Robotics labs keep asking us for something that can handle loose cables: take hold near the plug, slide along to the other end, and feel where the cable lies all the way. Please design that rig: two servo grippers with soft, touch-sensing fingertips. One stands on the lab's bench, the other rides on a bought six-axis arm (5 kg payload, flange to ISO 9409-1-50-4-M6). We build each rig to order for one lab, about five a year, and they like to modify things. It's a mid-priced product: the arm is most of the bill, so the rest mustn't need costly preparation, but it has to work properly.

The usual cable is 5 mm thick, and the length in hand weighs up to 0.2 kg. The fingers should open to at least 90 mm with their faces parallel at every width, hold 4 N for as long as we like and 8 N for a moment, and open or close fully in half a second. I want the cable's position in the grip to half a millimetre, and its angle, thirty times a second. The arm's gripper may be at most 300 mm from flange to fingertip and 1 kg with its electronics. Every arm joint must be able to make a full turn with the leads on.

The lab gives us 12 V at 5 A for both grippers together, 5 V, and a computer with USB. No drilling in their bench, and the bench gripper should be easy to shift along it. The contact faces will wear, so the lab must be able to change them with a screwdriver. A gripper should also come off whole, so that it can be set up away from the arm. It's a dry indoor lab.

# The design

**What the cable asks for**

The weakest grip matters most, and it comes at the 5 mm cable, where the fingers are nearly shut. A 0.2 kg cable weighs 2 N. Two pads at 4 N hold it if friction is above 2/(2 × 4) = 0.25. For the structure I take a 20 N pull on the cable, which is about what two rubbery pads at 9 N can pass on before it slips.

Five rigs a year mean 10 grippers and 20 fingers. That pays for no injection mould, and labs will want changed parts.

**Choosing fingers, drive and touch**

| Choice | Option | Result |
|---|---|---|
| Finger guidance | Linear slides | With pads 60 mm out on 20 mm bushes, 8 N puts 24 N on each bush end. At friction 0.2 that costs 9.6 N, more than the grip. |
| | Pinned parallelogram | 0.1 mm of play at two pins over a 23.25 mm spacing becomes 0.4 mm at the pad. |
| | **Parallelogram on flexing leaves** | No play or hinge friction; the leaves' life must be proved. |
| Drive | Screw, 2 mm lead | 12.5 mm in 0.5 s needs 750 rpm; a strong small servo gives 77. |
| | Servo geared to the rockers | 0.1 mm of backlash at a 10 mm gear radius becomes 0.5 mm at the end of a 50 mm rocker. |
| | **String, slider and return spring** | The servo sits below, and the spring takes up all slack. |
| Touch | Grid of pressure cells | 0.5 mm cells over 28 × 30 mm are over 3,000 cells. |
| | Camera straight behind the pad | 35 mm of focus plus a 9 mm camera make a finger over 44 mm thick. |
| | **Camera, mirror and lit gel** | The root is 29.5 mm thick, gel included. |

**From servo torque to grip**

The rockers are 50 mm long, with inner roots 15 mm off centre. Pads 9 mm inside the upper hinge leave a gap of 2 × (15 − 9 + 50 sin θ). At 4° inward that is 5 mm; at 67° outward it is 104 mm.

A 30 mm crank joins the slider to each inner rocker, 20 mm from its root. At the 5 mm cable the slider moves 0.193 mm for each millimetre of one pad, so each pad gets 0.096 of the slider's net pull.

- Lasting: 0.6 N m on a drum of 6 mm radius pulls 100 N. Less 53 N of spring, the grip is 47 × 0.096 = 4.5 N.
- Short: the current limit of 0.9 N m pulls 150 N and gives 9.3 N.
- A 7 mm radius would pull only 86 N and grip with 3.2 N, so 6 mm stays.
- The stroke of 12.5 mm takes 12.5/6 rad = 119° of the servo, or 0.26 s at 462°/s.

The string is braided polyethylene of 900 N, six times the pull before its knots are counted. All 150 N would hang on the servo's overhung shaft, so a 684 bearing sits inside the drum, its middle 1.3 mm from the string's plane. Its axle is held by a bearer propped against the shelf above. I estimate that the servo keeps 36 N, close to the 40 N or so it may bear. The axle is set in epoxy after everything is tightened, so print errors don't force the shaft.

**Hinges that bend 71°**

A printed nylon web of 0.8 mm would strain by 0.8 × 1.24/(2 × 4.4) = 11% and crack. The leaves are therefore separate pieces of hard polyurethane, 5 × 1.3 mm and 4.4 mm between shoulders. They reach 18%, and a little more because the R0.8 fillets stiffen their ends; this rubbery material should take it. Each gives about 100 × 0.915/4.4 = 21 N mm/rad.

In the hardest grip on the 5 mm cable each crank pulls its rocker down with 48 N, while the grip's moment lifts it with 9.3 × 49/23.25 = 20 N. Two root leaves share the rest, 14 N each; I take 16 N. A 20 N pull along the cable puts 10 N on each finger, 99 mm above its roots, and can add 10 × 99/(2 × 28) = 18 N to a leaf. Buckling is estimated at 38 N, so 34 N leaves little in hand.

The spring must bend all these leaves open. They need up to 33 N at the slider, near 50° outward, where the spring gives about 41 N. Its rate is 1.4 N/mm: 1.3 mm wire, 14 mm outside, ten coils, 62 mm free.

**A fingertip that sees**

The gel is 4.5 mm thick on a 3 mm acrylic window. Red, green and blue lamps shine in from three sides, so the skin's slope shows as colour. The camera looks 32° away from the pad into a mirror on the sloping back, and should see the skin from 31 to 59 mm above the hinge. The cable is held at 49 mm.

Gel and window form one cartridge, held by a hook at the nose and two M2 screws.

**Materials and processes**

| Pieces | Material | Process | What it asks |
|---|---|---|---|
| Case, deck, cover, base block, foot, adapter | PA12 | Nylon powder printing | 0.3 mm play, melted-in threads |
| Slider, cranks, rockers, bars, disk, bearer | PA12 | Same; pin bores and disk seats reamed | Straight access for reamers |
| Housings, shells, cheeks | PA12 | Same | Open cavities to clear powder |
| Hinge leaves | TPU | Milled from sheet | One flat outline, tabs stepped |
| Window | Acrylic | Laser cut, bent hot, annealed | One bend |
| Gel pad | Silicone | Cast cold on the window, coated | Simple mould of true size |
| Fairlead | Brass C360 | Turned | R6 mouths for the string |
| Spring | Spring steel | Coiled | Seats at both ends |
| Rail | Aluminium 6063-T6 | Sawn, edges milled | Stock slot-8 profile |
| Boards | FR4 | Circuit-board work | 2.54 mm grid on trimmer boards |

Servos, serial adapter, arm, pedestal, cameras, mirrors, small computers, bearings, pins, clamps and screws are bought.

**Bench, arm and leads**

A clamped plate would need unclamping for every shift. A 38 mm slotted rail is clamped once. The foot is 134 mm long, so its two screws stand 56 mm off centre, clear of the case and its tape at 48 mm. A key loosens them with the gripper on, and it slides along; under the case they would be out of reach until the gripper came off. The hub board sits up by the clamps at the far end, since beside the gripper it would leave only about 100 mm of way. The gripper's leads lie in bows on the bench and follow it. Both grippers have the same 30 × 28 mm block underneath. It drops into a pocket of the foot or the arm adapter, and two M4 screws from behind lock it.

The second wrist axis lies 82 mm behind the flange. With 0.7 kg placed at the fingertip it sees 0.7 × 9.81 × 0.35 = 2.4 N m, and a 20 N pull on the cable adds about 7, against 28 N m.

Flat camera cables run down the case's sides to two small computers on the back cover, each with one USB lead. Lamp wires lie in grooves beside them. Six trimmers on the front board balance the colours. On the arm, one clip and four straps hold the leads. Three coils hold about 1,050, 530 and 1,050 mm; a full turn of every axis should take 780, 390 and 880.

**Building and servicing it**

Case to base block comes first, while a driver still reaches through the shelf. Then come servo, drum and bearer through the rear hatch, followed by deck, spring and slider. The rockers are pinned, the leaves snapped in, and the fingertips and side cheeks added. Cover, computers and board go on last. The gripper is calibrated on the bench and then locked into its pocket. Leaves can be changed one at a time.

**Check against the brief**

| Target | Verdict |
|---|---|
| Opening 90 mm | 104 mm by geometry; to be tested, as the spring has little to spare |
| Faces parallel | Met in geometry, by 50 mm links 23.25 mm apart at both ends; leaf give to be tested |
| 4 N lasting, 8 N short | To be tested: 4.5 and 9.3 N by calculation at the 5 mm cable, but friction may take only about 5 N of the lasting 100 N pull |
| 0.2 kg cable | To be tested; needs skin friction above 0.25 at 4 N |
| Half a second | Closing 0.26 s unloaded; opening to be tested |
| 0.5 mm and angle, 30 a second | To be tested |
| 300 mm | Met: 19 + 130 + 4 + 50 + 67.6 = 271 mm |
| 1 kg; arm's 5 kg payload | About 0.5 kg estimated, 0.7 kg with the cable; to be weighed |
| Arm flange | Met: four M6 on 50 mm, pilot and dowel |
| 12 V at 5 A, 5 V, USB | Met: two stalled servos draw 4.6 A, the trimmer boards about 0.16 A at 5 V, and the small computers each take 0.3 A of a USB port's 0.5 A. A Robotis U2D2 serial adapter comes in the box and takes the servos' data line to the lab's computer by USB, which makes five ports |
| Full turns | To be tested with the leads on |
| No drilling | Met for the rail, by clamps, on a top up to 75 − 38 = 37 mm thick with its edges within 66 mm of the pads' middles; the lab must confirm both. Missed for the arm's pedestal: it stands beside the bench without a footing, so it could tip over with the arm. Before release it needs a floor base, bolted down or weighted, that holds the arm at full stretch and in a sudden stop. The base's spread and weight have to be worked out from the arm's tipping moment and the bench's height, and the lab must say whether its floor may be drilled. Until the pedestal has that base, the arm mustn't be mounted on it, even switched off |
| Easy shifting | Met: two screws are loosened with the gripper on, and the way is free for 584 − 134 = 450 mm between clamps and hub board. The leads' bows reach both ends of it, with about 20 mm to spare in the shortest |
| Pad change | Met with a short screwdriver, 100 mm at most, since the other finger stands opposite the two screws |
| Whole removal | Met: two lock screws; USB and other leads also come off |
| Sliding along the cable | Not shown: the skin must slip at a light grip, and the arm's stroke has to be worked out against the lab's cable length |
| Dry indoor lab | Met: the bare steel spring and open boards need only dry air |
| Labs' own changes | Met: the 16 printed designs need no mould |
| Mid price | Not costed; parts and hours have to be priced |

The model doesn't have the pedestal's floor base yet.

The weak spots are mine to watch. Leaf life is unproved and needs a cycling test, which must also show the set that the leaves take while resting open, as it works against the grip. A hard pull on the cable brings the leaves near buckling, so their web must be resized together with the spring. The spring has at most about 8 N to spare for friction while opening. Friction both ways must be worked out before release, and spring, leaves or drum changed if it exceeds these 8 N or the grip's 5 N. The servo's shaft load is near its limit; the bearer's give, which sets it, has still to be calculated. The servo has no brake, so a power cut may drop the cable: the lab must say whether it may, or the servo needs a backed-up supply. A USB lead may be 5 m at most. The arm's coils take 2.6 m of it and the way along gripper and arm about 1.6 m, so the computer must stand at bench height, within about 0.8 m of the pedestal.

design.py (build123d, millimetres) builds the pieces and their assembly, and ends with product, the parts list, where each made piece names the folder of its shop programs. Its other words: bodies: what moves as one, the first standing still; joins: how the copies of a body hold; joints: a tree, each at 0 in the pose drawn; stops: copies that meet at the end of a range; loops: pins that close a linkage; couples: gears, screws, belts and cables; springs: their two ends; cables: drawn only; order: each copy with the way it comes from, and how far; show: about six seconds of the product at work; stands: false if it is held, hung or bolted down; mounted: what a wall, door or bench holds; yearly: how many are made in a year; spec: the ratings, loads, sizes and flows of such a product; drives: what moves each axis; tools: tool points with their payload. Part 1 of 3:

FILE: design.py
"""Tactile cable-handling rig: two servo grippers with gel fingertips, one on a slotted rail and one on a bought six-axis arm."""
from math import acos, asin, atan2, copysign, cos, degrees, hypot, pi, radians, sin, sqrt, tan

from build123d import *


# A gripper's own frame: Z = 0 on top of the deck and toward the tips, X the way the fingers open, -Y the trimmer board's side.
# Linkage
ROOT_X = 15  # centre line to the inner rocker's root
SPAN = 23.25  # inner to outer rocker
ROCKER = 50  # hinge to hinge
CRANK = 30
LUG_ARM, LUG_ANGLE, LUG_R = 20, 10, 3  # the crank pin on the inner rocker
HINGE_Z = 4
LEAN = 4  # inward, closed on a 5 mm cable
SWING = (-6, 71)  # from there to squeezed shut, and to a gap of 104
BAR, BAR_Y, BAR_TIP, BAR_TAPER = 5, 14, 3.8, 3
TIE_X, TIE_Z = (-5, -1), (23, 26.5)  # the inner rocker's cross bar
# Hinge leaves: polyurethane (TPU) of 50 Shore D, modulus 100 MPa. Each gives 21 N mm a radian and buckles at 38 N; the hardest grip puts 16 N on one.
LEAF_T, LEAF_WEB, LEAF_R, LEAF_SEATS = 1.3, 4.4, 0.8, 6  # pieces of their own, since a sintered web of 0.8 would crack at 70 degrees
NECK_T, BEAD_D, BEAD_AT, TAB_W = 1.6, 2.6, 6, 4  # a leaf's keyed tabs
TAB_GRIP, BARB, LIP_T = 0.1, 0.3, 0.8  # their sockets are tight, blind outboard and barbed at the mouth
PIN_D, PIN_FREE, KNURL_D, KNURL_L = 2, 2.1, 2.1, 2.5
ROCKER_PIN, SLIDER_PIN = 32, 16
CRANK_T, CRANK_EYE, CRANK_WIDE, CRANK_NARROW = 4, 5.4, 22.4, 10
PLAY = 0.3  # between printed faces
LEAD_IN = 0.4

# Slider, guides, spring and string
SLIDER_PIN_X = 3
SLIDER_W, SLIDER_TOP, SLIDER_SEAT = 12.4, 3, -9
SLIDER_SHUT, STROKE, SQUEEZE = -6.2, 12.5, 1.5  # its pins' height when the pads meet, and its room up and down from there
GUIDE_Y, GUIDE_D, GUIDE_L = 12, 4, 30
GUIDE_BORES = {GUIDE_Y: 4.1, -GUIDE_Y: 4.6}  # one guides; the other only stops the turning, so that they can't bind
GUIDE_HEAD_D, GUIDE_HEAD_H, GUIDE_THREAD = 7, 3, 7
SLEEVE_D, SLEEVE_TOP = 8.6, -6
SPRING_D, SPRING_WIRE, SPRING_COILS, SPRING_FREE = 14, 1.3, 10, 62
SPIGOT_D, SPIGOT_H = 10.8, 3
STRING_D, STRING_HOLE, KNOT_D, KNOT_Z = 0.8, 1.5, 3.5, -7
FAIRLEAD_D, FAIRLEAD_L, FAIRLEAD_RIM_D, FAIRLEAD_RIM, FAIRLEAD_BORE = 6, 7.5, 7.6, 1, 3
BELL_R, BELL_ANGLE = 6, 30  # both its mouths; the string turns 8 degrees over the lower one
DISK_R, DISK_RIM_R, DISK_T, DISK_RIM_T, DISK_EDGE_R = 6, 11.5, 2.8, 2.2, 0.8  # 120 degrees of the servo give the stroke
DRUM_L, DISK_HUB_R, DISK_SINK_D, DISK_HEAD_D = 1.4, 8.5, 4.6, 4.48
BEARING_BORE, BEARING_D, BEARING_W, BEARING_RING = 4, 9, 4, 5.6  # 684; it lies inside the drum and takes most of the string's pull off the servo's shaft
BEARING_Z, AXLE_L, AXLE_HOLE = 2.8, 14, 5.2
BEARER_D, BEARER_T, BEARER_FOOT, BEARER_PITCH = 20, 9, 30, 20
BEARER_Z, BEARER_NOSE, BEARER_NOSE_D = 9.4, 2, 10
PROP_PAD_W, PROP_PAD_L, PROP_PAD_H = 10, 7, 2  # the bearer's prop stands against a pad under the shelf, in line with the pull
BEARER_SLOT = 0.5  # its screws stand in slots, and are tightened with the prop pushed home

# Servo, Dynamixel XM430-W210
SERVO_W, SERVO_H, SERVO_D, SERVO_NOSE = 28.5, 46.5, 34, 11.25
HORN_D, HORN_T, HORN_PROUD, HORN_PCD, HORN_HUB = 20.5, 3, 2, 16, 8
SERVO_X, SERVO_Z = -DISK_T - DRUM_L / 2, -80  # the horn's face, which puts the drum under the fairlead
SERVO_HOLES = [(y, z) for y in (4, 28) for z in (-13, -25)]  # M2.5 on 12 x 24
SERVO_SOCKET = (16, -21)
EH_W, EH_T, EH_L, EH_DEEP, EH_PITCH = 9.5, 3.8, 6.5, 5, 2.5  # JST EH plug, three ways

# Motor case, deck and cover
BODY_W, COLLAR_T, COLLAR_R, COLLAR_Z = 84, 48, 5, -26
WAIST_T, WAIST_R, WAIST_Z = 44, 9, -98
HEEL_W, HEEL_R, HEEL_Z, CASE_Z = 66, 3.5, -110, -130
WALL, FLOOR, ROOM_W, ROOM_R = 2.5, 4, 74, 5
SHELF_Z, SHELF_T = -39, 4  # carries the spring
CHANNEL_W, CHANNEL_DEEP, CHANNEL_SHALLOW, CHANNEL_RAMP = 18, 2.5, 0.6, (-42, -33)  # for the ribbon under the tape
GROOVE_W, GROOVE_ENDS = 4, {-1: -40, 1: -94}  # beside it on each side, for the lamp wires
BAY_W, BAY_H = 47, 13  # opening over the base screws
HATCH_W, HATCH_Z = 56, (-102, -44)
PORT_X, PORT_Z, SIDE_PORT_Z, LEAD_PORT_Z, PORT_D = 11, -30, -26, -120, 7
DECK_T, RIDGE_W, WELL_W, WELL_L = 6, 6, 22, 34
DECK_SCREWS = [(x, y) for x in (-27, 27) for y in (-19.5, 19.5)]
PEGS, PEG_D, PEG_H = [(-38, -20), (38, 20)], 2.4, 2.5
PEG_SLOT = 1  # the first peg locates the deck; the second only stops its turning, in a slot that points at the first
DECK_HOLE = 4.8  # ISO 273 coarse for M4
BASE_SCREWS = [(x, y) for x in (-10.5, 10.5) for y in (-9.5, 9.5)]
DRIVER_D = 8  # way for the driver through the shelf
KEY_L, KEY_W, KEY_H = 10, 7, 2  # locates the case on its block
BLOCK_L, BLOCK_W, BLOCK_H, BLOCK_R = 30, 28, 11, 4  # tenon under the case, for the pocket of foot or adapter
LOCK_X, LOCK_Z, LOCK_WALL = 4, -6, 4.5  # two screws from behind hold it there and free the finished gripper
COVER_W, COVER_T, COVER_Z, COVER_LIP = 64, 3, (-113, -27), 1.5
COVER_SCREWS = [(x, z) for x in (-24, 24) for z in (-108, -31.5)]
INSERTS = {2: 4, 3: 5, 4: 6}  # thread: length
CLEAR = {1.6: 1.8, 2: 2.2, 2.5: 2.9, 3: 3.4, 4: 4.5, 6: 6.6, 8: 8.5}
FOOT_W, FOOT_H, FOOT_R, FOOT_BOLT_X = 134, 15, 8, 56  # a key reaches both rail screws beside the case
BOLT_SINK_D, BOLT_SINK, WASHER_T = 12.6, 7.8, 1.6
ADAPTER_D, ADAPTER_H, ADAPTER_RIM = 68, 19, 13
FLANGE_PCD, FLANGE_D, FLANGE_RECESS, FLANGE_DOWEL = 50, 63, 31.5, 6  # ISO 9409-1-50-4-M6

# Fingertip, from the inner rocker's upper hinge: X outward, Z toward the nose
TIP_W = 2 * BAR_Y + BAR
PAD_X, FACE_X, BACK_X = -9, -4.5, 20.5
SEAM_Z, SEAM_ANGLE = 19.5, 26  # between shell and camera housing
NOSE_Z, NOSE_X, NOSE_R = 65, 6.5, 10
STEP_X, STEP_Z = 15.5, 33.3
SHELL_WALL = 1.5
HOUSING_DEEP, HOUSING_HEEL = 14, 2.8
CHEEK_T, CHEEK_SETBACK, EAR_X, EAR_Z = 2.5, 4, 27.5, 9.5
CHEEK_SCREWS = [(8, -7.5), (20.5, -7.5)]  # along and behind the seam
STEP_SCREW, REAR_SCREW = (18, 12, STEP_Z), (10.5, 11.3, 24.3)
TIP_PILOT, TIP_SINK_D, TIP_SINK, TIP_SCREW_L = 1.3, 3.3, 1.2, 6
GEL_W, GEL_Z, GEL_NOSE_R, GEL_EDGE_R = 30.5, (21.5, 67.6), 13, 2.5
GRIP_Z = 49  # where both grippers hold the cable; the camera sees the skin from 31 to 59
WINDOW_T, WINDOW_LIP = 3, 1  # the window backs the whole gel and lies in a rebate of the shell
HOOK_ANGLE, HOOK_L, HOOK_T, HOOK_H = 62, 6, 1.2, 2  # on the shell's nose
HOOK_SHIFT, SWING_ROOM = 0.2, 0.5  # it bears on its slot's far side, and leaves the window room to swing in over the lamps
WINDOW_SCREW_Y, WINDOW_SCREW_Z, WINDOW_EAR = 10, 17.5, 5.6
LIGHT_ROOM_W, LIGHT_ROOM_Z = 25, 57
LAMP_W, LAMP_T, LAMP_Z, LAMP_LEG, LAMP_ROOT, LAMP_GAP = 27, 0.8, (22.6, 54), 3.7, 7, 0.1
# colour, place and turn of each lamp on its board; lamp and resistor stand in a slot of the window
LAMPS = [*[("red", -12, z, -90) for z in (39, 50)], *[("blue", 12, z, 90) for z in (36, 47)], *[("green", x, 28, 0) for x in (-6.5, 3)]]
BALLAST_AT, LAMP_SLOT_L, LAMP_SLOT_W = 3.3, 7.6, 2.4
# one finger's six wires in the order of its three headers' pins, and where each ends on the lamp board
LAMP_WIRES, LAMP_PAD_Z = [("RED", -8.6), ("GND", -7), ("GREEN", -5.4), ("GND", 5.4), ("BLUE", 7), ("GND", 8.6)], 24.3
MIRROR_L, MIRROR_W, MIRROR_T, MIRROR_Z = 20, 24, 1.1, 39
CAMERA_W, CAMERA_H, LENS_D, LENS_H = 8.5, 6, 7, 3
LENS_AT, CAMERA_TILT = (6, 0, 23.5), 32  # it looks away from the pad, into the mirror
RIBBON_AT, RIBBON_START = 5.5, -9.5  # along and behind the seam
RIBBON_BOW = (-9, 0, -20)  # from there the flat cable bows in under the housing, with 5 mm of slack when the pads meet
WIRE_WAY_AT, WIRE_WAY_Y, WIRE_WAY_T, WIRE_WAY_W = 12, 7, 4.4, 3.5  # one on each side of the camera; hot glue in them spares the solder joints

# Boards and harness
PITCH, PERF_D, BOARD_T, BOARD_INSET = 2.54, 1, 1.6, 3
SPACER_D, SPACER_L = 6, 10
# length, width, middle Z, columns, rows; parts as (column, row, turn)
SMALL_BOARD = {"size": (70, 50), "z": -67, "grid": (23, 18), "supply": (0, 14, -90),
               "trimmers": [(7, 3, 180), (18, 3, 180), (20, 15, 0), (15, 15, 0), (10, 15, 0), (5, 15, 0)],
               "headers": [(3, 6, 90), (13, 6, 90), (20, 9, -90), (15, 9, -90), (10, 9, -90), (5, 9, -90)]}
LARGE_BOARD = {"size": (80, 60), "z": -70, "grid": (27, 22), "supply": (25, 3, -90),
               "trimmers": [(1 + 4 * k, 6, 0) for k in range(6)], "headers": [(1 + 4 * k, 14, 90) for k in range(6)]}
TRIMMER_W, TRIMMER_H, SHAFT_D, SHAFT_L = 9.5, 7, 3.5, 11
JUMPER_L, HEADER_PIN, HEADER_PIN_L, LEG_L = 14, 0.64, 6, 3
# The 5 V inlet is a Molex SL pair of three ways. Its middle pin is pulled and that way of the plug is blocked, so it goes on no lamp header.
SUPPLY_WAYS = ["+5V", None, "GND"]
SHROUD_L, SHROUD_W, SHROUD_H, SHROUD_PLAY = 10.1, 5.1, 12, 0.2
LATCH_W, LATCH_T, LATCH_HOOD = 4, 1.8, 1.5  # the latch lets the plug in one way round only
PI_L, PI_W, PI_T, PI_HOLES, PI_POST = 65, 30, 1.4, (58, 23), 4  # Raspberry Pi Zero
PI_Z, PI_USB_Z = (-90, -51), 2.7
PI_USB_X, PI_POWER_X = 9, 21.5  # its Micro-B sockets: USB takes the lead, for data and 5 V; PWR IN has no data lines and stays empty
USB_L, PLUG_GRIP = 16, 0.04
PI_CABLE_W, PI_SOCKET_Z, LATCH_DEEP = 11.5, 2, 3  # 22 ways at 0.5 mm
RISER_X, RISER_LIFT, RETURN_X, CORNER_R, RETURN_R = 18, 1.5, 37, 6, 2  # way of the upper computer's cable
COUPLER_X, SOCKET_WALL = 8, 0.7  # parts the moving servo's lead outside the case
CLIP_D, CLIP_W, CLIP_T, CLIP_HOLE, CLIP_REACH, CLIP_END, CLIP_ANGLE = 6, 10, 1.2, 4.4, 11, 16, 165  # grips all leads on the adapter
COIL_R, COIL_PITCH, HOSE_D = 28, 10, 8.5  # their slack for the arm's joints
JOINER_W, JOINER_L, JOINER_T, JOINER_Z = 21, 8, 3.5, -82
TAIL_W, TAIL_L, TAIL_NECK, TAIL_LEAN, RIBBON_T, RIBBON_WAY = 16, 13, 9, 0.5, 0.3, 2
FOLD_WAY = [(0, -1), (0, -7), (11, -55.5), (35, -27.5)]  # from the camera's edge
TAPE_T, COLLAR_TAPE_Z, SIDE_TAPE_W, SIDE_TAPE_Z = 0.3, -3, 17, (-51.5, -69)
LOOP_TAPE_W, LOOP_CROWN, WRIST_TAPE_W = 28, (48, -104), 9
WRAP_D, WRAP_BORE, WRAP_L, WRAP_AT, WRAP_TILT = 11, 5, 38, (-48, -17, -40), 9
HUB_L, HUB_W, HUB_X, HUB_SOCKET_X, HUB_PAD = 56, 24, 440, 23, 3  # up by the far clamps, out of the foot's way
WIRE_D, SUPPLY_WIRE_D, SERVO_WIRE_D = 1, 1.2, 1.4

# Rail and clamps
RAIL, RAIL_X = 38, (-202, 558)
RAIL_SLOT, RAIL_LIP, RAIL_DEEP, RAIL_ROOM, RAIL_WEB, RAIL_BORE, RAIL_R = 8, 4.5, 12.2, 18, 2.5, 6.8, 3  # slot 8 profile
RAIL_LINES, RAIL_LINE_W = (8, 13), 1  # fine grooves beside each slot
RAIL_EDGE = 0.4  # chamfer round both sawn ends and on the lips of their slots
RAIL_TAPES, RAIL_TAPE_L, RAIL_TAPE_W = [(196, 20, -7), (310, 20, -7), (430, 16, 2)], 78, 20  # x, z, slant
CLAMPS = [(-193, -21, 184), (-193, 15, 176), (526, 13, 12), (533, -29, 27)]  # x, y, heading
CLAMP_T, CLAMP_PAD_L, CLAMP_PAD_W, CLAMP_PAD_H, CLAMP_SOLE = 16, 40, 26, 11, 4
CLAMP_TOE, CLAMP_CROWN, CLAMP_THROAT, CLAMP_BACK = 12, (54, 39), 66, 96
CLAMP_RIB, CLAMP_PANEL = 6, 2
CABLE_D, CABLE_END, CABLE_HANG = 5, (0, -347, 192), 24

# Arm, Universal Robots UR5
ARM_BASE, ARM_FLANGE = Vector(640, -409, 112), Vector(250, -268, 292)
ARM_RISE, ARM_UPPER, ARM_FORE, ARM_OFFSET, ARM_DROP, ARM_HAND = 89.16, 425, 392.25, 109.15, 94.65, 82.3
LARGE_JOINT, SMALL_JOINT = (58, 65.5), (37.5, 46)  # radius, centre to output
UPPER_Y, FORE_Y = 135.85, 16.15  # planes of upper arm and forearm
UPPER_TUBE_D, FORE_TUBE_D, ARM_FOOT_D = 86, 72, 149
UPPER_PORT, ELBOW_PORT, WRIST_PORT = 70, 70, 44  # from each joint to its tube
LID_TILT, LID_H, SEAL_W, SEAL_T = 18, 25, 4.5, 1
LID_WELL_D, LID_WELL, LID_RIB_D, TUBE_RIM_W = 7, 3, 6, 1.5
STRAP_W, STRAP_T, STRAP_ROOM, STRAP_AT = 12, 1.2, (CLIP_D, 8), (135, 215)  # hold the grippers' leads on the arm
STAND_PLATE_D, STAND_PLATE_T, STAND_D, STAND_TURN = 146, 10, 116, -11
STAND_WRAP_D, STAND_WRAP_Z = 130, (-48, -30)
ARM_BOLT_PCD, ARM_FOOT_T = 132, 12
ARM_GLAND_D, ARM_GLAND_Z, ARM_LEAD_D = 11, 17, 8

# Sizes that follow
LOW = (Align.CENTER, Align.CENTER, Align.MIN)
HIGH = (Align.CENTER, Align.CENTER, Align.MAX)
LUG = (-LUG_ARM * sin(radians(LUG_ANGLE)), LUG_ARM * cos(radians(LUG_ANGLE)))
CRANK_TILT = degrees(asin((ROOT_X - LUG_ARM * sin(radians(LUG_ANGLE + LEAN)) - SLIDER_PIN_X) / CRANK))
SLIDER_Z = HINGE_Z + LUG_ARM * cos(radians(LUG_ANGLE + LEAN)) - CRANK * cos(radians(CRANK_TILT))
GUIDE_Z, SLEEVE_L = SLIDER_SHUT + STROKE + SLEEVE_TOP - GUIDE_L, GUIDE_L - STROKE - SQUEEZE
SPRING_FITTED = SLIDER_Z + SLIDER_SEAT - SHELF_Z
LEAF_L = 2 * BEAD_AT + BEAD_D
SEAT_Z = LEAF_SEATS / 2 - 0.2  # faces in which the leaves' leaning seats are sunk
RIDGE_H = HINGE_Z - SEAT_Z
PEG_LINE = degrees(atan2(PEGS[1][1] - PEGS[0][1], PEGS[1][0] - PEGS[0][0]))
RIBBON_X = BODY_W / 2 - CHANNEL_DEEP + RIBBON_T
BACK_SLOPE = degrees(atan2(STEP_X - NOSE_X, NOSE_Z - STEP_Z))
SEAM = Pos(FACE_X, 0, SEAM_Z) * Rot(0, -SEAM_ANGLE, 0)
LEANING = Rot(0, -LEAN, 0)
SERVO = Location(Plane((SERVO_X, 0, SERVO_Z), x_dir=(0, 1, 0), z_dir=(1, 0, 0)))
DISK_L = BEARING_Z + BEARING_W
KNOT_ROOM = KNOT_D + PLAY
PROP_L = SHELF_Z - SHELF_T - PROP_PAD_H - SERVO_Z
RIB_X = SERVO_X + BEARER_Z - 2
FAIRLEAD = Pos(0, (STRING_D - FAIRLEAD_BORE) / 2, SHELF_Z + SPIGOT_H)  # the side of its bore holds the string on the centre line
OUTBOARD = [Rot(0, 0, 180), Rot(0, 0, 0)]
LOCK_SCREWS = [Pos(x, BLOCK_W / 2, LOCK_Z) * Rot(-90, 0, 0) for x in (-LOCK_X, LOCK_X)]
CLIP_SCREW = Rot(0, 0, CLIP_ANGLE) * Location(Plane.YZ.offset(ADAPTER_D / 2)) * Pos(0, ADAPTER_RIM / 2 - ADAPTER_H)
PI_SOCKET = (PI_L / 2 - LATCH_DEEP, WAIST_T / 2 + COVER_T + PI_POST + PI_SOCKET_Z)
SUPPLY_PINS = [(PITCH * n, 0) for n, net in enumerate(SUPPLY_WAYS) if net]
GROOVE_Y = -(CHANNEL_W + GROOVE_W) / 2
WINDOW_X = FACE_X + WINDOW_T
LEDGE_X = WINDOW_X + LAMP_GAP + LAMP_T
WINDOW_BACK = Plane((WINDOW_X, 0, 0), x_dir=(0, -1, 0), z_dir=(-1, 0, 0))
WINDOW_SCREWS = [Location(WINDOW_BACK) * Pos(x, WINDOW_SCREW_Z) for x in (-WINDOW_SCREW_Y, WINDOW_SCREW_Y)]
HOOK = Pos(FACE_X + NOSE_R, 0, NOSE_Z - NOSE_R) * Rot(0, HOOK_ANGLE - 90, 0) * Pos(0, 0, NOSE_R - WINDOW_T)
BEARER_SCREWS = [Pos(-SERVO_W / 2, side * BEARER_PITCH / 2, BEARER_Z + BEARER_T / 2) * Rot(0, -90, 0) for side in (-1, 1)]
FRONT = Plane.XZ.offset(WAIST_T / 2)
BACK = Plane((0, WAIST_T / 2, 0), x_dir=(-1, 0, 0), z_dir=(0, 1, 0))


def seam_z(x, behind=0):
    """Height of the fingertip's slanted seam, or of a plane behind it."""
    return SEAM_Z + (x - FACE_X) * tan(radians(SEAM_ANGLE)) - behind / cos(radians(SEAM_ANGLE))


def back_x(z, inside=0):
    """The wedge's sloping back, or a plane inside it."""
    return STEP_X - (z - STEP_Z) * tan(radians(BACK_SLOPE)) - inside / cos(radians(BACK_SLOPE))


def cheek_screws(side, sunk=0):
    return [SEAM * Pos(a, side * (TIP_W / 2 - sunk), n) * Rot(-90 * side, 0, 0) for a, n in CHEEK_SCREWS]


def shell_screws():
    """Two from the front through the step, and two from behind."""
    return [Pos(x, side * y, z) * Rot(turn, 0, 0) for (x, y, z), turn in ((STEP_SCREW, 0), (REAR_SCREW, 180)) for side in (-1, 1)]


def board_holes(board):
    length, width = board["size"]
    return [(i * (length / 2 - BOARD_INSET), j * (width / 2 - BOARD_INSET)) for i in (-1, 1) for j in (-1, 1)]


def board_studs(board):
    """The same holes on the case's front."""
    return [Location(FRONT) * Pos(y, board["z"] - x) for x, y in board_holes(board)]


def grid_point(board, column, row):
    columns, rows = board["grid"]
    return (column - (columns - 1) / 2) * PITCH, (row - (rows - 1) / 2) * PITCH


def insert_hole(thread):
    """Room for a heat-set insert and the screw's tip, down from z = 0."""
    with BuildPart() as hole:
        Cylinder((thread + 1) / 2, INSERTS[thread] + 1.5, align=HIGH)
    return hole.part


def leaf_outline(neck=NECK_T, bead=BEAD_D):
    """A web between two shoulders, with a beaded tab at each end."""
    with BuildSketch() as outline:
        Rectangle(neck, 2 * BEAD_AT)
        Rectangle(BAR_TIP, LEAF_SEATS)
        with GridLocations(0, 2 * BEAD_AT, 1, 2):
            Circle(bead / 2)
        with GridLocations(LEAF_T + BAR_TIP, 0, 2, 1):
            Rectangle(BAR_TIP, LEAF_WEB, mode=Mode.SUBTRACT)
        fillet([v for v in outline.vertices() if abs(v.X) < neck / 2 + 0.01], LEAF_R)
    return outline.sketch


def leaf_socket():
    """Room for one leaf on both sides of its hinge; the leaf is pushed in toward +Y."""
    inboard, throat = Plane.XZ.offset(BAR / 2), BEAD_D - 2 * BARB
    tabs, barbs = [inboard * leaf_outline(NECK_T - TAB_GRIP, bead) for bead in (BEAD_D - TAB_GRIP, throat)]
    with BuildPart() as socket:
        extrude(tabs, amount=TAB_W, dir=(0, 1, 0))
        extrude(barbs, amount=LIP_T, dir=(0, -1, 0))
        Box(BAR_TIP + PLAY, BAR + 2 * LIP_T, LEAF_SEATS)
        with Locations(inboard.offset(LIP_T)):
            Box(BAR_TIP + PLAY, LEAF_SEATS, BAR + PLAY, align=LOW)
            Box(BEAD_D + 2 * PLAY, LEAF_L + 2 * PLAY, BAR + PLAY, align=LOW)
            with GridLocations(0, 2 * BEAD_AT, 1, 2):
                Cone(throat / 2, throat / 2 + LEAD_IN, LEAD_IN, align=HIGH)
    return socket.part


def leaf_places(*hinges):
    """Both leaves of each hinge."""
    return [hinge * turn * Pos(0, BAR_Y, 0) for hinge in hinges for turn in OUTBOARD]


# ---------------------------------------------------------------- body

def make_motor_case():
    floor = CASE_Z + FLOOR
    studs = board_studs(SMALL_BOARD) + board_studs(LARGE_BOARD)
    servo_screws = [Location(FRONT) * Pos(SERVO_X + z, SERVO_Z + y) for y, z in SERVO_HOLES]
    bearer_screws = [Plane(SERVO * at) for at in BEARER_SCREWS]
    cover_screws = [Location(BACK) * Pos(at) for at in COVER_SCREWS]
    deck_screws = [(x, y, -DECK_T) for x, y in DECK_SCREWS]
    guides = [(0, y, GUIDE_Z) for y in (-GUIDE_Y, GUIDE_Y)]
    with BuildPart() as case:
        for z, width, radius in ((CASE_Z, HEEL_W, HEEL_R), (HEEL_Z, HEEL_W, HEEL_R), (WAIST_Z, BODY_W, WAIST_R), (COLLAR_Z, BODY_W, WAIST_R)):
            with BuildSketch(Plane.XY.offset(z)):
                RectangleRounded(width, WAIST_T, radius)
        loft(ruled=True)
        with BuildSketch(Plane.XY.offset(COLLAR_Z)):
            RectangleRounded(BODY_W, COLLAR_T, COLLAR_R)
        extrude(amount=-DECK_T - COLLAR_Z)
        # the servo's room under the shelf, the slider's above it
        for z, width in ((floor, HEEL_W - 2 * WALL), (HEEL_Z + 1, HEEL_W - 2 * WALL), (WAIST_Z, ROOM_W), (SHELF_Z - SHELF_T, ROOM_W)):
            with BuildSketch(Plane.XY.offset(z)):
                RectangleRounded(width, WAIST_T - 2 * WALL, ROOM_R)
        loft(ruled=True, mode=Mode.SUBTRACT)
        with BuildSketch(Plane.XY.offset(SHELF_Z)):
            RectangleRounded(ROOM_W, WAIST_T - 2 * WALL, ROOM_R)
        extrude(amount=-SHELF_Z, mode=Mode.SUBTRACT)
        with Locations(SERVO * Pos(0, SERVO_H / 2 - SERVO_NOSE, -HORN_PROUD)):  # recess for the servo's back
            Box(SERVO_W + 2 * PLAY, SERVO_H + 2 * PLAY, SERVO_D + PLAY, align=HIGH, mode=Mode.SUBTRACT)
        # the ribbon's channel and the lamp wires' groove
        channel = [(0, 0), (0, HEEL_Z), (CHANNEL_SHALLOW, HEEL_Z), *zip((CHANNEL_SHALLOW, CHANNEL_DEEP), CHANNEL_RAMP), (CHANNEL_DEEP, 0)]
        with BuildSketch(Plane.XZ):
            Polygon(*[(deep - BODY_W / 2, z) for deep, z in channel], align=None)
            mirror(about=Plane.YZ)
        extrude(amount=CHANNEL_W / 2, both=True, mode=Mode.SUBTRACT)
        with Locations((0, 0, JOINER_Z)):  # lands across the channel, on which the lower joiners are glued
            with GridLocations(BODY_W - CHANNEL_SHALLOW, 0, 2, 1):
                Box(CHANNEL_SHALLOW, CHANNEL_W, JOINER_L, align=LOW)
        for side, end in GROOVE_ENDS.items():
            with Locations((side * BODY_W / 2, GROOVE_Y, 0)):
                Box(2 * CHANNEL_DEEP, GROOVE_W, -end, align=HIGH, mode=Mode.SUBTRACT)
        # hatch, bay and wire ports
        with BuildSketch(BACK):
            with Locations((0, sum(HATCH_Z) / 2)):
                RectangleRounded(HATCH_W, HATCH_Z[1] - HATCH_Z[0], 2)
        with BuildSketch(FRONT):
            with Locations((0, floor + BAY_H / 2)):
                Rectangle(BAY_W, BAY_H)
            with Locations((-PORT_X, PORT_Z), (PORT_X, PORT_Z)):
                SlotOverall(PORT_D + 4, PORT_D)
        extrude(amount=-WALL, mode=Mode.SUBTRACT)
        with BuildSketch(Plane.YZ):
            with Locations((GROOVE_Y, SIDE_PORT_Z)):
                Rectangle(GROOVE_W, PORT_D)
            with Locations((0, LEAD_PORT_Z)):
                SlotOverall(EH_W + 4, PORT_D)
        extrude(amount=BODY_W, both=True, mode=Mode.SUBTRACT)
        # bosses
        with Locations(*deck_screws):
            Cylinder(4.4, 12, align=HIGH)
        with Locations(*guides):
            Cylinder(SLEEVE_D / 2, GUIDE_Z - SHELF_Z, align=HIGH)
        with Locations((0, 0, SHELF_Z)):
            Cone(SPIGOT_D / 2, SPIGOT_D / 2 - LEAD_IN, SPIGOT_H, align=LOW)
        with Locations(*studs):
            Cylinder(3.4, 7, align=HIGH)
        with Locations(*cover_screws):
            Cylinder(4, 8, align=HIGH)
        with Locations(*servo_screws):
            Cylinder(4, (WAIST_T - SERVO_W) / 2, align=HIGH)
            Cylinder(CLEAR[2.5] / 2, WAIST_T / 2, align=HIGH, mode=Mode.SUBTRACT)
            Cylinder(2.5, 2.75, align=HIGH, mode=Mode.SUBTRACT)
        with Locations((RIB_X, WALL - WAIST_T / 2, SHELF_Z - SHELF_T)):  # the bearer's rib, out to the side wall
            Box(ROOM_W / 2 - RIB_X, (WAIST_T - SERVO_W) / 2 - WALL, PROP_PAD_H + PROP_L + BEARER_FOOT / 2 + 1, align=(Align.MIN, Align.MIN, Align.MAX))
        with Locations((SERVO_X + BEARER_Z + BEARER_T / 2, 0, SHELF_Z - SHELF_T)):  # the prop's pad
            Box(PROP_PAD_L, PROP_PAD_W, PROP_PAD_H, align=HIGH)
        # holes
        with BuildSketch(*bearer_screws):
            SlotCenterToCenter(BEARER_SLOT, CLEAR[4], rotation=90)
        extrude(amount=FLOOR, mode=Mode.SUBTRACT)
        with Locations(*bearer_screws):
            with Locations((0, 0, FLOOR)):
                Cylinder(DRIVER_D / 2, FLOOR, align=LOW, mode=Mode.SUBTRACT)
        for places, thread in ((deck_screws, 4), (guides, 3), (cover_screws, 3), (studs, 2)):
            hole = insert_hole(thread)
            with Locations(*places):
                add(hole, mode=Mode.SUBTRACT)
        with Locations(*guides):
            Cylinder(CLEAR[3] / 2, GUIDE_THREAD + 1.5, align=HIGH, mode=Mode.SUBTRACT)
        with BuildSketch(Plane.XY.offset(-DECK_T)):
            with Locations(PEGS[0]):
                Circle((PEG_D + PLAY) / 2)
            with Locations(PEGS[1]):
                SlotCenterToCenter(PEG_SLOT, PEG_D + PLAY, rotation=PEG_LINE)
        extrude(amount=-PEG_H - 1, mode=Mode.SUBTRACT)
        with Locations(FAIRLEAD):
            CounterSinkHole(FAIRLEAD_D / 2 + 0.05, FAIRLEAD_D / 2 + LEAD_IN, SHELF_T + SPIGOT_H, 90)
        with Locations((0, 0, SHELF_Z - SHELF_T)):
            with Locations(*BASE_SCREWS):
                Cylinder(DRIVER_D / 2, SHELF_T, align=LOW, mode=Mode.SUBTRACT)
        with BuildSketch(Plane.XY.offset(CASE_Z)):
            RectangleRounded(KEY_L + PLAY, KEY_W + PLAY, 1)
            with Locations(*BASE_SCREWS):
                Circle(CLEAR[4] / 2)
        extrude(amount=FLOOR, mode=Mode.SUBTRACT)
    return case.part


def make_deck():
    socket = leaf_socket()
    roots = [Rot(0, 0, turn) * Pos(x, 0, 0) for turn in (0, 180) for x in (ROOT_X, ROOT_X + SPAN)]
    with BuildPart() as deck:
        with BuildSketch():
            RectangleRounded(BODY_W, COLLAR_T, COLLAR_R)
        extrude(amount=-DECK_T)
        fillet(deck.edges().group_by(Axis.Z)[-1], 0.6)
        with Locations(*roots):
            Box(RIDGE_W, TIP_W + 3, RIDGE_H, align=LOW)
        with Locations(*leaf_places(*[root * Pos(0, 0, HINGE_Z) * LEANING for root in roots])):
            add(socket, mode=Mode.SUBTRACT)
        with PolarLocations(RIBBON_X - JOINER_T / 2, 2):
            Box(WALL, TAIL_NECK, JOINER_L, align=(Align.MAX, Align.CENTER, Align.MIN))  # backs the ribbon's joiner
        with BuildSketch(Plane.XY.offset(RIDGE_H)):
            RectangleRounded(WELL_W, WELL_L, 3)
            with Locations((-BODY_W / 2, 0), (BODY_W / 2, 0)):
                Rectangle(2 * CHANNEL_DEEP, CHANNEL_W)
        extrude(amount=-DECK_T - RIDGE_H, mode=Mode.SUBTRACT)
        with Locations(*DECK_SCREWS):
            Hole(DECK_HOLE / 2)
        with Locations(*[(x, y, -DECK_T) for x, y in PEGS]):
            Cylinder(PEG_D / 2, PEG_H, align=HIGH)
        chamfer(deck.edges().group_by(Axis.Z)[0], LEAD_IN)
    return deck.part


def make_case_cover():
    # closes the hatch and carries the two camera computers
    with BuildPart() as cover:
        with BuildSketch():
            with Locations((0, sum(COVER_Z) / 2)):
                RectangleRounded(COVER_W, COVER_Z[1] - COVER_Z[0], 4)
        extrude(amount=COVER_T)
        with BuildSketch():
            with Locations((0, sum(HATCH_Z) / 2)):
                RectangleRounded(HATCH_W - 2 * PLAY, HATCH_Z[1] - HATCH_Z[0] - 2 * PLAY, 2)
                Rectangle(HATCH_W - 2 * WALL, HATCH_Z[1] - HATCH_Z[0] - 2 * WALL, mode=Mode.SUBTRACT)
        extrude(amount=-COVER_LIP)
        chamfer(cover.faces().sort_by(Axis.Z)[0].outer_wire().edges(), LEAD_IN)
        with Locations(*[(0, z, COVER_T + PI_POST) for z in PI_Z]):
            with GridLocations(*PI_HOLES, 2, 2):
                Cylinder(2.6, PI_POST, align=HIGH)
                Hole(0.85, 5.8)
        with Locations(*COVER_SCREWS):
            Hole(CLEAR[3] / 2)
    return cover.part


def make_base_block():
    hole = insert_hole(4)
    with BuildPart() as tenon:
        with BuildSketch():
            RectangleRounded(BLOCK_L, BLOCK_W, BLOCK_R)
        extrude(amount=-BLOCK_H)
        chamfer(tenon.edges().group_by(Axis.Z)[0], 2 * LEAD_IN)
        with BuildSketch():
            RectangleRounded(KEY_L, KEY_W, 1)
        extrude(amount=KEY_H)
        chamfer(tenon.edges().group_by(Axis.Z)[-1], LEAD_IN)
        with Locations(*BASE_SCREWS, *LOCK_SCREWS):
            add(hole, mode=Mode.SUBTRACT)
    return tenon.part


def block_pocket():
    """The lock screws draw the block against its rear wall."""
    with BuildPart() as pocket:
        with BuildSketch():
            with Locations((0, -PLAY / 2)):
                RectangleRounded(BLOCK_L + PLAY, BLOCK_W + PLAY, BLOCK_R / 2)
        extrude(amount=-BLOCK_H - PLAY)
        with Locations(*LOCK_SCREWS):
            Cylinder(CLEAR[4] / 2, LOCK_WALL, align=LOW)
        with BuildSketch(Plane.XZ.offset(-BLOCK_W / 2 - LOCK_WALL)):
            with Locations((0, LOCK_Z)):
                SlotCenterToCenter(2 * LOCK_X, DRIVER_D)
        extrude(amount=-BLOCK_W)
    return pocket.part


def make_rail_foot():
    pocket = block_pocket()
    with BuildPart() as foot:
        with BuildSketch():
            RectangleRounded(FOOT_W, WAIST_T + 2, FOOT_R)
        extrude(amount=-FOOT_H)
        with Locations((0, 0, -FOOT_H)):
            Box(FOOT_BOLT_X, RAIL_SLOT - PLAY, KEY_H, align=HIGH)  # tongue in the rail's slot
        chamfer(foot.edges().group_by(Axis.Z)[0], LEAD_IN)
        with Locations((-FOOT_BOLT_X, 0), (FOOT_BOLT_X, 0)):
            CounterBoreHole(CLEAR[6] / 2, BOLT_SINK_D / 2, BOLT_SINK)
        add(pocket, mode=Mode.SUBTRACT)
    return foot.part


def make_arm_adapter():
    hole, pocket = insert_hole(4), block_pocket()
    with BuildPart() as adapter:
        Cylinder(ADAPTER_D / 2, ADAPTER_H, align=HIGH)
        with Locations((0, -ADAPTER_D / 2), (0, ADAPTER_D / 2)):
            Box(ADAPTER_D, ADAPTER_D - WAIST_T, ADAPTER_H - ADAPTER_RIM, align=HIGH, mode=Mode.SUBTRACT)
        with Locations((0, 0, -ADAPTER_H)):
            Cylinder((FLANGE_RECESS - PLAY) / 2, 3, align=HIGH)  # pilot for ISO 9409-1-50-4-M6
        chamfer(adapter.edges().group_by(Axis.Z)[0], 2 * LEAD_IN)
        with Locations((FLANGE_PCD / 2, 0, -ADAPTER_H)):
            Cylinder(FLANGE_DOWEL / 2 + 0.1, 7, align=LOW, mode=Mode.SUBTRACT)
        with PolarLocations(FLANGE_PCD / 2, 4, 45):
            CounterBoreHole(CLEAR[6] / 2, BOLT_SINK_D / 2, BOLT_SINK)
        add(pocket, mode=Mode.SUBTRACT)
        with Locations(CLIP_SCREW):  # seat of the lead clip
            Box(ADAPTER_RIM, ADAPTER_RIM, WALL, align=HIGH)
            add(hole, mode=Mode.SUBTRACT)
    return adapter.part


def rail_section():
    top, neck, room = RAIL / 2, RAIL_SLOT / 2, RAIL_ROOM / 2
    half = [(neck, top + 1), (neck, top - RAIL_LIP), (room, top - RAIL_LIP), (room, room + RAIL_WEB), (top - RAIL_DEEP - RAIL_WEB, top - RAIL_DEEP)]
    with BuildSketch() as section:
        RectangleRounded(RAIL, RAIL, RAIL_R)
        with PolarLocations(0, 4):
            Polygon(*[(-x, y) for x, y in half], *half[::-1], align=None, mode=Mode.SUBTRACT)
            with Locations(*[(side * x, top) for x in RAIL_LINES for side in (-1, 1)]):
                RegularPolygon(RAIL_LINE_W / 2, 4, mode=Mode.SUBTRACT)
        Circle(RAIL_BORE / 2, mode=Mode.SUBTRACT)
    return section.sketch


def make_rail():
    section, length = Plane.YZ.offset(RAIL_X[0]) * rail_section(), RAIL_X[1] - RAIL_X[0]
    with BuildPart() as rail:
        with BuildSketch(Plane.YZ.offset(RAIL_X[0])):
            RectangleRounded(RAIL, RAIL, RAIL_R)
            with PolarLocations(RAIL / 2, 4):
                Rectangle(2 * (RAIL_LIP + RAIL_EDGE), RAIL_SLOT, mode=Mode.SUBTRACT)
        extrude(amount=length)
        chamfer([edge for end in rail.faces().filter_by(Axis.X) for edge in end.edges()], RAIL_EDGE)
        extrude(section, amount=length, mode=Mode.INTERSECT)
    return rail.part


# ---------------------------------------------------------------- drive and linkage

def make_motor_disk():
    """Flange on the horn, a groove with coned and rounded flanks for the string, and the bearing's seat under it."""
    drum, flare = DISK_R - STRING_D / 2, DISK_T - DISK_RIM_T
    rims = [(DISK_RIM_R, DISK_RIM_T), (DISK_HUB_R, DISK_T + DRUM_L + flare)]
    with BuildPart() as disk:
        with BuildSketch(Plane.XZ) as section:
            Polygon((0, 0), (DISK_RIM_R, 0), rims[0], (drum, DISK_T), (drum, DISK_T + DRUM_L), rims[1], (DISK_HUB_R, DISK_L), (0, DISK_L), align=None)
            fillet([section.vertices().sort_by_distance(rim)[0] for rim in rims], DISK_EDGE_R)
        revolve(axis=Axis.Z)
        with Locations((0, 0, DISK_L)):
            CounterBoreHole(HORN_HUB / 2, BEARING_D / 2, BEARING_W)
        ends = disk.faces().filter_by(Plane.XY).sort_by(Axis.Z)
        chamfer([edge for face in (ends[0], ends[-1]) for edge in face.inner_wires()[0].edges()], PLAY)
        with Locations((0, 0, DISK_RIM_T)):
            with PolarLocations(HORN_PCD / 2, 4, 45):
                CounterSinkHole(CLEAR[2] / 2, DISK_SINK_D / 2, counter_sink_angle=90)
        with Locations((0, DISK_R + STRING_HOLE / 2, DISK_T)):  # the string is knotted behind the hub
            Cylinder(STRING_HOLE / 2, DISK_L, align=LOW, mode=Mode.SUBTRACT)
    return disk.part


def make_disk_bearer():
    # the axle, centred by the bearing, sets in epoxy in the wide hole once servo and bearer are screwed tight
    hole = insert_hole(4)
    half = [(-SERVO_W / 2, BEARER_FOOT / 2), (-BEARER_D / 4, BEARER_FOOT / 2), (0, BEARER_D / 2)]
    with BuildPart() as bearer:
        with BuildSketch(Plane.XY.offset(BEARER_Z)):
            Circle(BEARER_D / 2)
            Polygon(*[(x, -y) for x, y in half], *half[::-1], align=None)
            Rectangle(BEARER_D, PROP_L, align=(Align.CENTER, Align.MIN))
        extrude(amount=BEARER_T)
        chamfer(bearer.edges().group_by(Axis.Y)[-1].filter_by(Axis.X), 2 * LEAD_IN)
        with Locations((0, 0, BEARER_Z)):
            Cylinder(BEARER_NOSE_D / 2, BEARER_NOSE, align=HIGH)
        with BuildSketch(Plane.XY.offset(DISK_L)):  # groove in which the string's knot goes round with the disk
            Circle(BEARER_NOSE_D / 2 + KNOT_ROOM)
            Circle(BEARER_NOSE_D / 2, mode=Mode.SUBTRACT)
        extrude(amount=KNOT_ROOM, mode=Mode.SUBTRACT)
        with Locations((0, 0, BEARING_Z)):
            Cylinder(AXLE_HOLE / 2, AXLE_L, align=LOW, mode=Mode.SUBTRACT)
        with Locations(*BEARER_SCREWS):
            add(hole, mode=Mode.SUBTRACT)
    return bearer.part


def make_slider():
    with BuildPart() as slider:
        with Locations((0, 0, SLIDER_SEAT)):
            Box(SLIDER_W, SLIDER_PIN, SLIDER_TOP - SLIDER_SEAT, align=LOW)
        fillet(slider.edges().filter_by(Axis.Y).group_by(Axis.Z)[-1], 2.5)
        with BuildSketch(Plane.XY.offset(SLIDER_SEAT)):
            Rectangle(SLEEVE_D - 1, 2 * GUIDE_Y)
        extrude(amount=SLEEVE_TOP - SLIDER_SEAT)
        with Locations((0, 0, SLIDER_SEAT)):
            Cylinder(SPRING_D / 2, KNOT_Z - SLIDER_SEAT, align=LOW)
            Cone(SPIGOT_D / 2 - LEAD_IN, SPIGOT_D / 2, SPIGOT_H, align=HIGH)
        for y, bore in GUIDE_BORES.items():
            with Locations((0, y, SLEEVE_TOP)):
                Cylinder(SLEEVE_D / 2, SLEEVE_L, align=HIGH)
                CounterSinkHole(bore / 2, bore / 2 + LEAD_IN, counter_sink_angle=90)
        Box(SLIDER_W, CRANK_NARROW + 2 * PLAY, CRANK_EYE + 1.6, mode=Mode.SUBTRACT)  # fork for both crank links
        Box(SLIDER_W, KNOT_D, -KNOT_Z, align=HIGH, mode=Mode.SUBTRACT)  # the knot lies clear under them, and is reached from the side
        Hole(STRING_HOLE / 2)
        with BuildSketch(Plane.XZ):
            with Locations((-SLIDER_PIN_X, 0), (SLIDER_PIN_X, 0)):
                Circle(PIN_D / 2)
        extrude(amount=SLIDER_PIN, both=True, mode=Mode.SUBTRACT)
    return slider.part


def make_guide_post():
    """A shoulder screw, whose head keeps the slider if the string breaks."""
    cap_screw = screw(3, GUIDE_L + GUIDE_THREAD, GUIDE_HEAD_D, GUIDE_HEAD_H, key=2)
    with BuildPart() as post:
        Cylinder(GUIDE_D / 2, GUIDE_L, align=LOW)
        add(Pos(0, 0, GUIDE_L) * cap_screw)
    return post.part


def make_fairlead():
    bore, bell = FAIRLEAD_BORE / 2, BELL_R * sin(radians(BELL_ANGLE))
    mouth = bore + BELL_R * (1 - cos(radians(BELL_ANGLE)))
    with BuildPart() as bush:
        with BuildSketch(Plane.XZ):
            with BuildLine():
                Polyline((mouth, -FAIRLEAD_L), (FAIRLEAD_D / 2 - PLAY, -FAIRLEAD_L), (FAIRLEAD_D / 2, PLAY - FAIRLEAD_L), (FAIRLEAD_D / 2, 0),
                         (FAIRLEAD_RIM_D / 2, 0), (FAIRLEAD_RIM_D / 2, FAIRLEAD_RIM), (mouth, FAIRLEAD_RIM))
                throat = Line((bore, bell - FAIRLEAD_L), (bore, FAIRLEAD_RIM - bell))
                TangentArc(throat @ 0, (mouth, -FAIRLEAD_L), tangent=(0, -1))
                TangentArc(throat @ 1, (mouth, FAIRLEAD_RIM), tangent=(0, 1))
            make_face()
        revolve(axis=Axis.Z)
    return bush.part


def tube(outer, bore, length, align=LOW):
    with BuildPart() as part:
        Cylinder(outer / 2, length, align=align)
        Hole(bore / 2)
    return part.part


def make_spring():
    return tube(SPRING_D, SPRING_D - 2 * SPRING_WIRE, SPRING_FITTED)


def bar_outline():
    """A rocker bar between its leaves' shoulders, tapered at both ends."""
    start, end = LEAF_SEATS / 2, ROCKER - LEAF_SEATS / 2
    half = [(BAR_TIP / 2, start), (BAR / 2, start + BAR_TAPER), (BAR / 2, end - BAR_TAPER), (BAR_TIP / 2, end)]
    with BuildSketch() as outline:
        Polygon(*half, *[(-x, z) for x, z in half[::-1]], align=None)
    return outline.sketch


def make_outer_bar():
    outline, socket = Plane.XZ.offset(-BAR / 2) * bar_outline(), leaf_socket()
    with BuildPart() as bar:
        extrude(outline, amount=BAR + LIP_T)
        with Locations((0, -BAR / 2, ROCKER / 2)):  # leaves a lip at each socket's mouth
            Box(BAR, LIP_T, ROCKER - LEAF_L - BAR_TAPER, align=(Align.CENTER, Align.MAX, Align.CENTER), mode=Mode.SUBTRACT)
        with Locations((0, 0, 0), (0, 0, ROCKER)):
            add(socket, mode=Mode.SUBTRACT)
    return bar.part


def make_inner_rocker():
    bar = make_outer_bar()
    with BuildPart() as rocker:
        with Locations(*leaf_places(Location())):
            add(bar)
        with BuildSketch(Plane.XZ.offset(-BAR_Y), Plane.XZ.offset(BAR_Y)):
            Polygon((0, LUG[1] - 3 * LUG_R), (0, TIE_Z[1]), (TIE_X[0], TIE_Z[1]), (LUG[0] - LUG_R, LUG[1] + 1), (LUG[0] - LUG_R, LUG[1] - 1.5), align=None)
        extrude(amount=BAR / 2, both=True)
        with Locations((sum(TIE_X) / 2, 0, TIE_Z[0])):
            Box(TIE_X[1] - TIE_X[0], 2 * BAR_Y, TIE_Z[1] - TIE_Z[0], align=LOW)
        with Locations(Location(Plane.XZ) * Pos(LUG)):
            Cylinder(PIN_D / 2, TIP_W, mode=Mode.SUBTRACT)
    return rocker.part


def make_crank_link():
    half = [(CRANK_NARROW / 2, -CRANK_EYE), (CRANK_NARROW / 2, 7), (CRANK_WIDE / 2, CRANK - 5), (CRANK_WIDE / 2, CRANK + CRANK_EYE)]
    with BuildPart() as link:
        with BuildSketch(Plane.XZ):
            Rectangle(CRANK_T, CRANK, align=(Align.CENTER, Align.MIN))
            with Locations((0, 0), (0, CRANK)):
                Circle(CRANK_EYE / 2)
                Circle(PIN_FREE / 2, mode=Mode.SUBTRACT)
        extrude(amount=CRANK_WIDE, both=True)
        with BuildSketch(Plane.YZ):
            Polygon(*half, *[(-y, z) for y, z in half[::-1]], align=None)
        extrude(amount=CRANK_EYE, both=True, mode=Mode.INTERSECT)
    return link.part


def make_single_leaf():
    outline = leaf_outline()
    with BuildPart() as leaf:
        extrude(outline, amount=BAR, dir=(0, 0, 1))
        with Locations((0, 0, TAB_W)):
            with GridLocations(0, LEAF_SEATS + LEAF_L, 1, 2):
                Box(BAR_TIP, LEAF_L, BAR, align=LOW, mode=Mode.SUBTRACT)
    return leaf.part


def cheek(side):
    """One side of the coupler, with the ear that takes the outer bar's hinge."""
    inner, low, socket = HOUSING_HEEL + PLAY, SEAT_Z, leaf_socket()
    outside = Plane.XZ.offset(-side * TIP_W / 2)
    with BuildPart() as part:
        with BuildSketch(outside) as ear:
            with Locations((BACK_X - BAR, low)):
                Rectangle(EAR_X - BACK_X + BAR, EAR_Z - low, align=Align.MIN)
            fillet(ear.vertices().group_by(Axis.X)[-1], 2.5)
        extrude(amount=side * (BAR + LIP_T))
        with BuildSketch(outside):
            Polygon((inner, low), (BACK_X, low), *[(x, seam_z(x, CHEEK_SETBACK + PLAY)) for x in (BACK_X, inner)], align=None)
        extrude(amount=side * CHEEK_T)
        with Locations(*leaf_places(Pos(SPAN, 0, 0) * LEANING)):
            add(socket, mode=Mode.SUBTRACT)
        with Locations(*cheek_screws(side)):
            CounterBoreHole(CLEAR[1.6] / 2, TIP_SINK_D / 2, TIP_SINK)
    return part.part


def make_left_cheek():
    return cheek(-1)


def make_right_cheek():
    left = make_left_cheek()
    with BuildPart() as right:
        mirror(left, about=Plane.XZ)
    return right.part

# ---------------------------------------------------------------- fingertip

def make_camera_housing():
    low, socket = SEAT_Z, leaf_socket()
    with BuildPart() as housing:
        with BuildSketch(Plane.XZ):
            Polygon((FACE_X + 1.5, low), (HOUSING_HEEL, low), *[(x, seam_z(x, HOUSING_DEEP)) for x in (HOUSING_HEEL, BACK_X)],
                    (BACK_X, seam_z(BACK_X)), (FACE_X, SEAM_Z), (FACE_X, EAR_Z), align=None)
        extrude(amount=TIP_W / 2, both=True)
        with BuildSketch(Plane.XZ.offset(-TIP_W / 2), Plane.XZ.offset(TIP_W / 2)):  # seats of the cheeks
            Polygon((HOUSING_HEEL, 0), (EAR_X, 0), *[(x, seam_z(x, CHEEK_SETBACK)) for x in (EAR_X, HOUSING_HEEL)], align=None)
        extrude(amount=CHEEK_T, both=True, mode=Mode.SUBTRACT)
        with Locations(*leaf_places(LEANING)):
            add(socket, mode=Mode.SUBTRACT)
        with Locations(CAMERA):
            Box(CAMERA_W + PLAY, CAMERA_W + PLAY, 2 * HOUSING_DEEP, align=LOW, mode=Mode.SUBTRACT)
        with BuildSketch(Plane(SEAM)):  # ways of the ribbon and, outside it, of the lamp wires
            with Locations((RIBBON_AT, 0)):
                Rectangle(RIBBON_WAY, TAIL_W + 2 * PLAY)
            with Locations((WIRE_WAY_AT, -WIRE_WAY_Y), (WIRE_WAY_AT, WIRE_WAY_Y)):
                Rectangle(WIRE_WAY_T, WIRE_WAY_W)
        extrude(amount=-HOUSING_DEEP - 1, mode=Mode.SUBTRACT)
        with Locations(*[at * Pos(0, -WINDOW_EAR / 2 - PLAY) for at in WINDOW_SCREWS]):  # notches for the shell's lugs
            Box(WINDOW_EAR + 2 * PLAY, HOUSING_DEEP, 2 * (INSERTS[2] + PLAY), align=(Align.CENTER, Align.MIN, Align.CENTER), mode=Mode.SUBTRACT)
        with Locations(*cheek_screws(-1, TIP_SINK), *cheek_screws(1, TIP_SINK), *shell_screws()[:2]):
            Cylinder(TIP_PILOT / 2, TIP_SCREW_L + 0.6, align=HIGH, mode=Mode.SUBTRACT)
        with Locations(*shell_screws()[2:]):
            Cylinder(CLEAR[1.6] / 2, TIP_SCREW_L, align=HIGH, mode=Mode.SUBTRACT)
            Cylinder(TIP_SINK_D / 2, 2 * HOUSING_DEEP, align=LOW, mode=Mode.SUBTRACT)
    return housing.part


def wedge_outline():
    with BuildSketch() as outline:
        with BuildLine():
            Polyline((FACE_X, NOSE_Z - NOSE_R), (FACE_X, SEAM_Z), (BACK_X, seam_z(BACK_X)), (BACK_X, STEP_Z), (STEP_X, STEP_Z), (NOSE_X, NOSE_Z), (FACE_X + NOSE_R, NOSE_Z))
            CenterArc((FACE_X + NOSE_R, NOSE_Z - NOSE_R), NOSE_R, 90, 90)
        make_face()
    return Plane.XZ * outline.sketch


def window_section(past=0):
    """Along the shell's face and round its nose."""
    with BuildSketch() as section:
        for inset, mode in ((0, Mode.ADD), (WINDOW_T, Mode.SUBTRACT)):
            with Locations((FACE_X + inset, NOSE_Z - inset)):
                RectangleRounded(NOSE_Z, NOSE_Z, NOSE_R - inset, align=(Align.MIN, Align.MAX), mode=mode)
        with Locations((FACE_X, WINDOW_SCREW_Z - WINDOW_EAR / 2)):
            Rectangle(NOSE_R + past, NOSE_Z, align=Align.MIN, mode=Mode.INTERSECT)
    return Plane.XZ * section.sketch


def make_fingertip_shell():
    outline, rebate, hole = wedge_outline(), window_section(past=SWING_ROOM), insert_hole(2)
    boss_x, boss_y, boss_z = REAR_SCREW
    with BuildPart() as shell:
        extrude(outline, amount=TIP_W / 2, both=True)
        fillet([e for e in shell.edges() if e.center().Z > STEP_Z + 1 and NOSE_X + 1 < e.center().X], 1)
        extrude(rebate, amount=TIP_W / 2 - WINDOW_LIP, both=True, mode=Mode.SUBTRACT)
        with BuildSketch(Plane.XZ):  # the light's room, open toward the camera
            Polygon((FACE_X, SEAM_Z), *[(back_x(z, SHELL_WALL), z) for z in (SEAM_Z, LIGHT_ROOM_Z)], (FACE_X, LIGHT_ROOM_Z), align=None)
        extrude(amount=LIGHT_ROOM_W / 2, both=True, mode=Mode.SUBTRACT)
        with Locations((LEDGE_X, 0, LAMP_Z[1] + PLAY)):  # the lamp board's ledge, below the window's seat
            Box(BACK_X, LAMP_W + PLAY, NOSE_Z, align=(Align.MAX, Align.CENTER, Align.MAX), mode=Mode.SUBTRACT)
        with Locations(*[at * Pos(0, -WINDOW_EAR / 2) for at in WINDOW_SCREWS]):  # lugs for the window's screws, and their stays
            Box(WINDOW_EAR, LAMP_Z[0] - PLAY - WINDOW_SCREW_Z + WINDOW_EAR / 2, INSERTS[2], align=(Align.CENTER, Align.MIN, Align.MAX))
        with Locations(*[(LEDGE_X, side * boss_y, GEL_Z[0]) for side in (-1, 1)]):
            Box(WINDOW_X + INSERTS[2] - LEDGE_X, 2 * (WINDOW_SCREW_Y - boss_y) + WINDOW_EAR, LAMP_ROOT, align=(Align.MIN, Align.CENTER, Align.MIN))
        with Locations(*WINDOW_SCREWS):
            add(hole, mode=Mode.SUBTRACT)
        with BuildSketch(*[Plane.XZ.offset(side * (boss_y + 0.5)) for side in (-1, 1)]):  # bosses for the rear screws
            top = boss_z + TIP_SCREW_L + 1.6
            Polygon(*[(x, seam_z(x)) for x in (boss_x - 2, boss_x + 2)], (boss_x + 2, top), (boss_x - 2, top), align=None)
        extrude(amount=2.5, both=True)
        with Locations(HOOK * Pos(HOOK_SHIFT, 0)):
            Box(HOOK_T, HOOK_L, 2 * HOOK_H)
        chamfer(shell.faces().sort_by_distance((HOOK * Pos(0, 0, HOOK_H)).position)[0].edges(), PLAY)
        with Locations(*shell_screws()[:2]):
            Cylinder(CLEAR[1.6] / 2, TIP_SCREW_L, align=HIGH, mode=Mode.SUBTRACT)
        with Locations(*shell_screws()[2:]):
            Cylinder(TIP_PILOT / 2, TIP_SCREW_L + 0.6, align=HIGH, mode=Mode.SUBTRACT)
    return shell.part


def make_gel_pad():
    """Clear silicone under marker dots and a reflecting skin; it cures at room temperature on the primed window, which backs all of it."""
    wedge = wedge_outline()
    with BuildPart() as gel:
        with BuildSketch(Plane.XZ) as outline:
            with Locations((PAD_X, GEL_Z[0])):
                Rectangle(GEL_NOSE_R + 0.5, GEL_Z[1] - GEL_Z[0], align=Align.MIN)
            fillet(outline.vertices().group_by(Axis.X)[0].sort_by(Axis.Y)[-1], GEL_NOSE_R)
        extrude(amount=GEL_W / 2, both=True)
        sides = [e for e in gel.edges() if abs(e.center().Y) > GEL_W / 4]
        fillet([e for e in sides if e.center().Z > GEL_Z[0] + 1 and e.center().X < PAD_X + GEL_NOSE_R + 0.4], GEL_EDGE_R)
        extrude(wedge, amount=TIP_W / 2, both=True, mode=Mode.SUBTRACT)
        with Locations((FACE_X, 0, SEAM_Z)):
            Box(BACK_X, TIP_W, STEP_Z - SEAM_Z, align=(Align.MIN, Align.CENTER, Align.MIN), mode=Mode.SUBTRACT)
    return gel.part


def window_blank(length):
    """The window in the flat, with two ears and with slots for the lamps and the wires' solder joints."""
    lamps = [Pos(x, y) * Rot(0, 0, turn) * Pos(BALLAST_AT / 2, PLAY) for _, x, y, turn in LAMPS]
    with BuildSketch() as blank:
        with Locations((0, GEL_Z[0])):
            Rectangle(GEL_W, length - GEL_Z[0], align=(Align.CENTER, Align.MIN))
        with Locations((-WINDOW_SCREW_Y, WINDOW_SCREW_Z), (WINDOW_SCREW_Y, WINDOW_SCREW_Z)):
            Circle(WINDOW_EAR / 2)
            Rectangle(WINDOW_EAR, WINDOW_EAR, align=(Align.CENTER, Align.MIN))
            Circle(CLEAR[2] / 2, mode=Mode.SUBTRACT)
        fillet([v for v in blank.vertices() if abs(v.Y - GEL_Z[0]) < 0.01 and abs(v.X) < GEL_W / 2 - 1], 1)
        with Locations(*lamps, (-WIRE_WAY_Y, LAMP_PAD_Z), (WIRE_WAY_Y, LAMP_PAD_Z)):
            SlotOverall(LAMP_SLOT_L, LAMP_SLOT_W, mode=Mode.SUBTRACT)
    return blank.sketch


def make_window():
    """With its gel it is a cartridge: hooked on the shell's nose, and changed by two screws."""
    section, blank = window_section(), WINDOW_BACK * window_blank(NOSE_Z + 1)
    with BuildPart() as window:
        extrude(section, amount=TIP_W / 2, both=True)
        extrude(blank, amount=NOSE_R, both=True, mode=Mode.INTERSECT)
        with BuildSketch(Plane(HOOK)):
            SlotCenterToCenter(HOOK_L, LAMP_SLOT_W, rotation=90)
        extrude(amount=WINDOW_T + 1, both=True, mode=Mode.SUBTRACT)
    return window.part


def make_lamp_board():
    """Shines into the window from its slots: red from one side, blue from the other, green from the root."""
    with BuildPart() as board:
        with BuildSketch():
            with Locations((0, sum(LAMP_Z) / 2)):
                Rectangle(LAMP_W, LAMP_Z[1] - LAMP_Z[0])
                with Locations((0, LAMP_ROOT)):
                    RectangleRounded(LAMP_W - 2 * LAMP_LEG, LAMP_Z[1] - LAMP_Z[0], 1, mode=Mode.SUBTRACT)
        extrude(amount=LAMP_T)
    return board.part
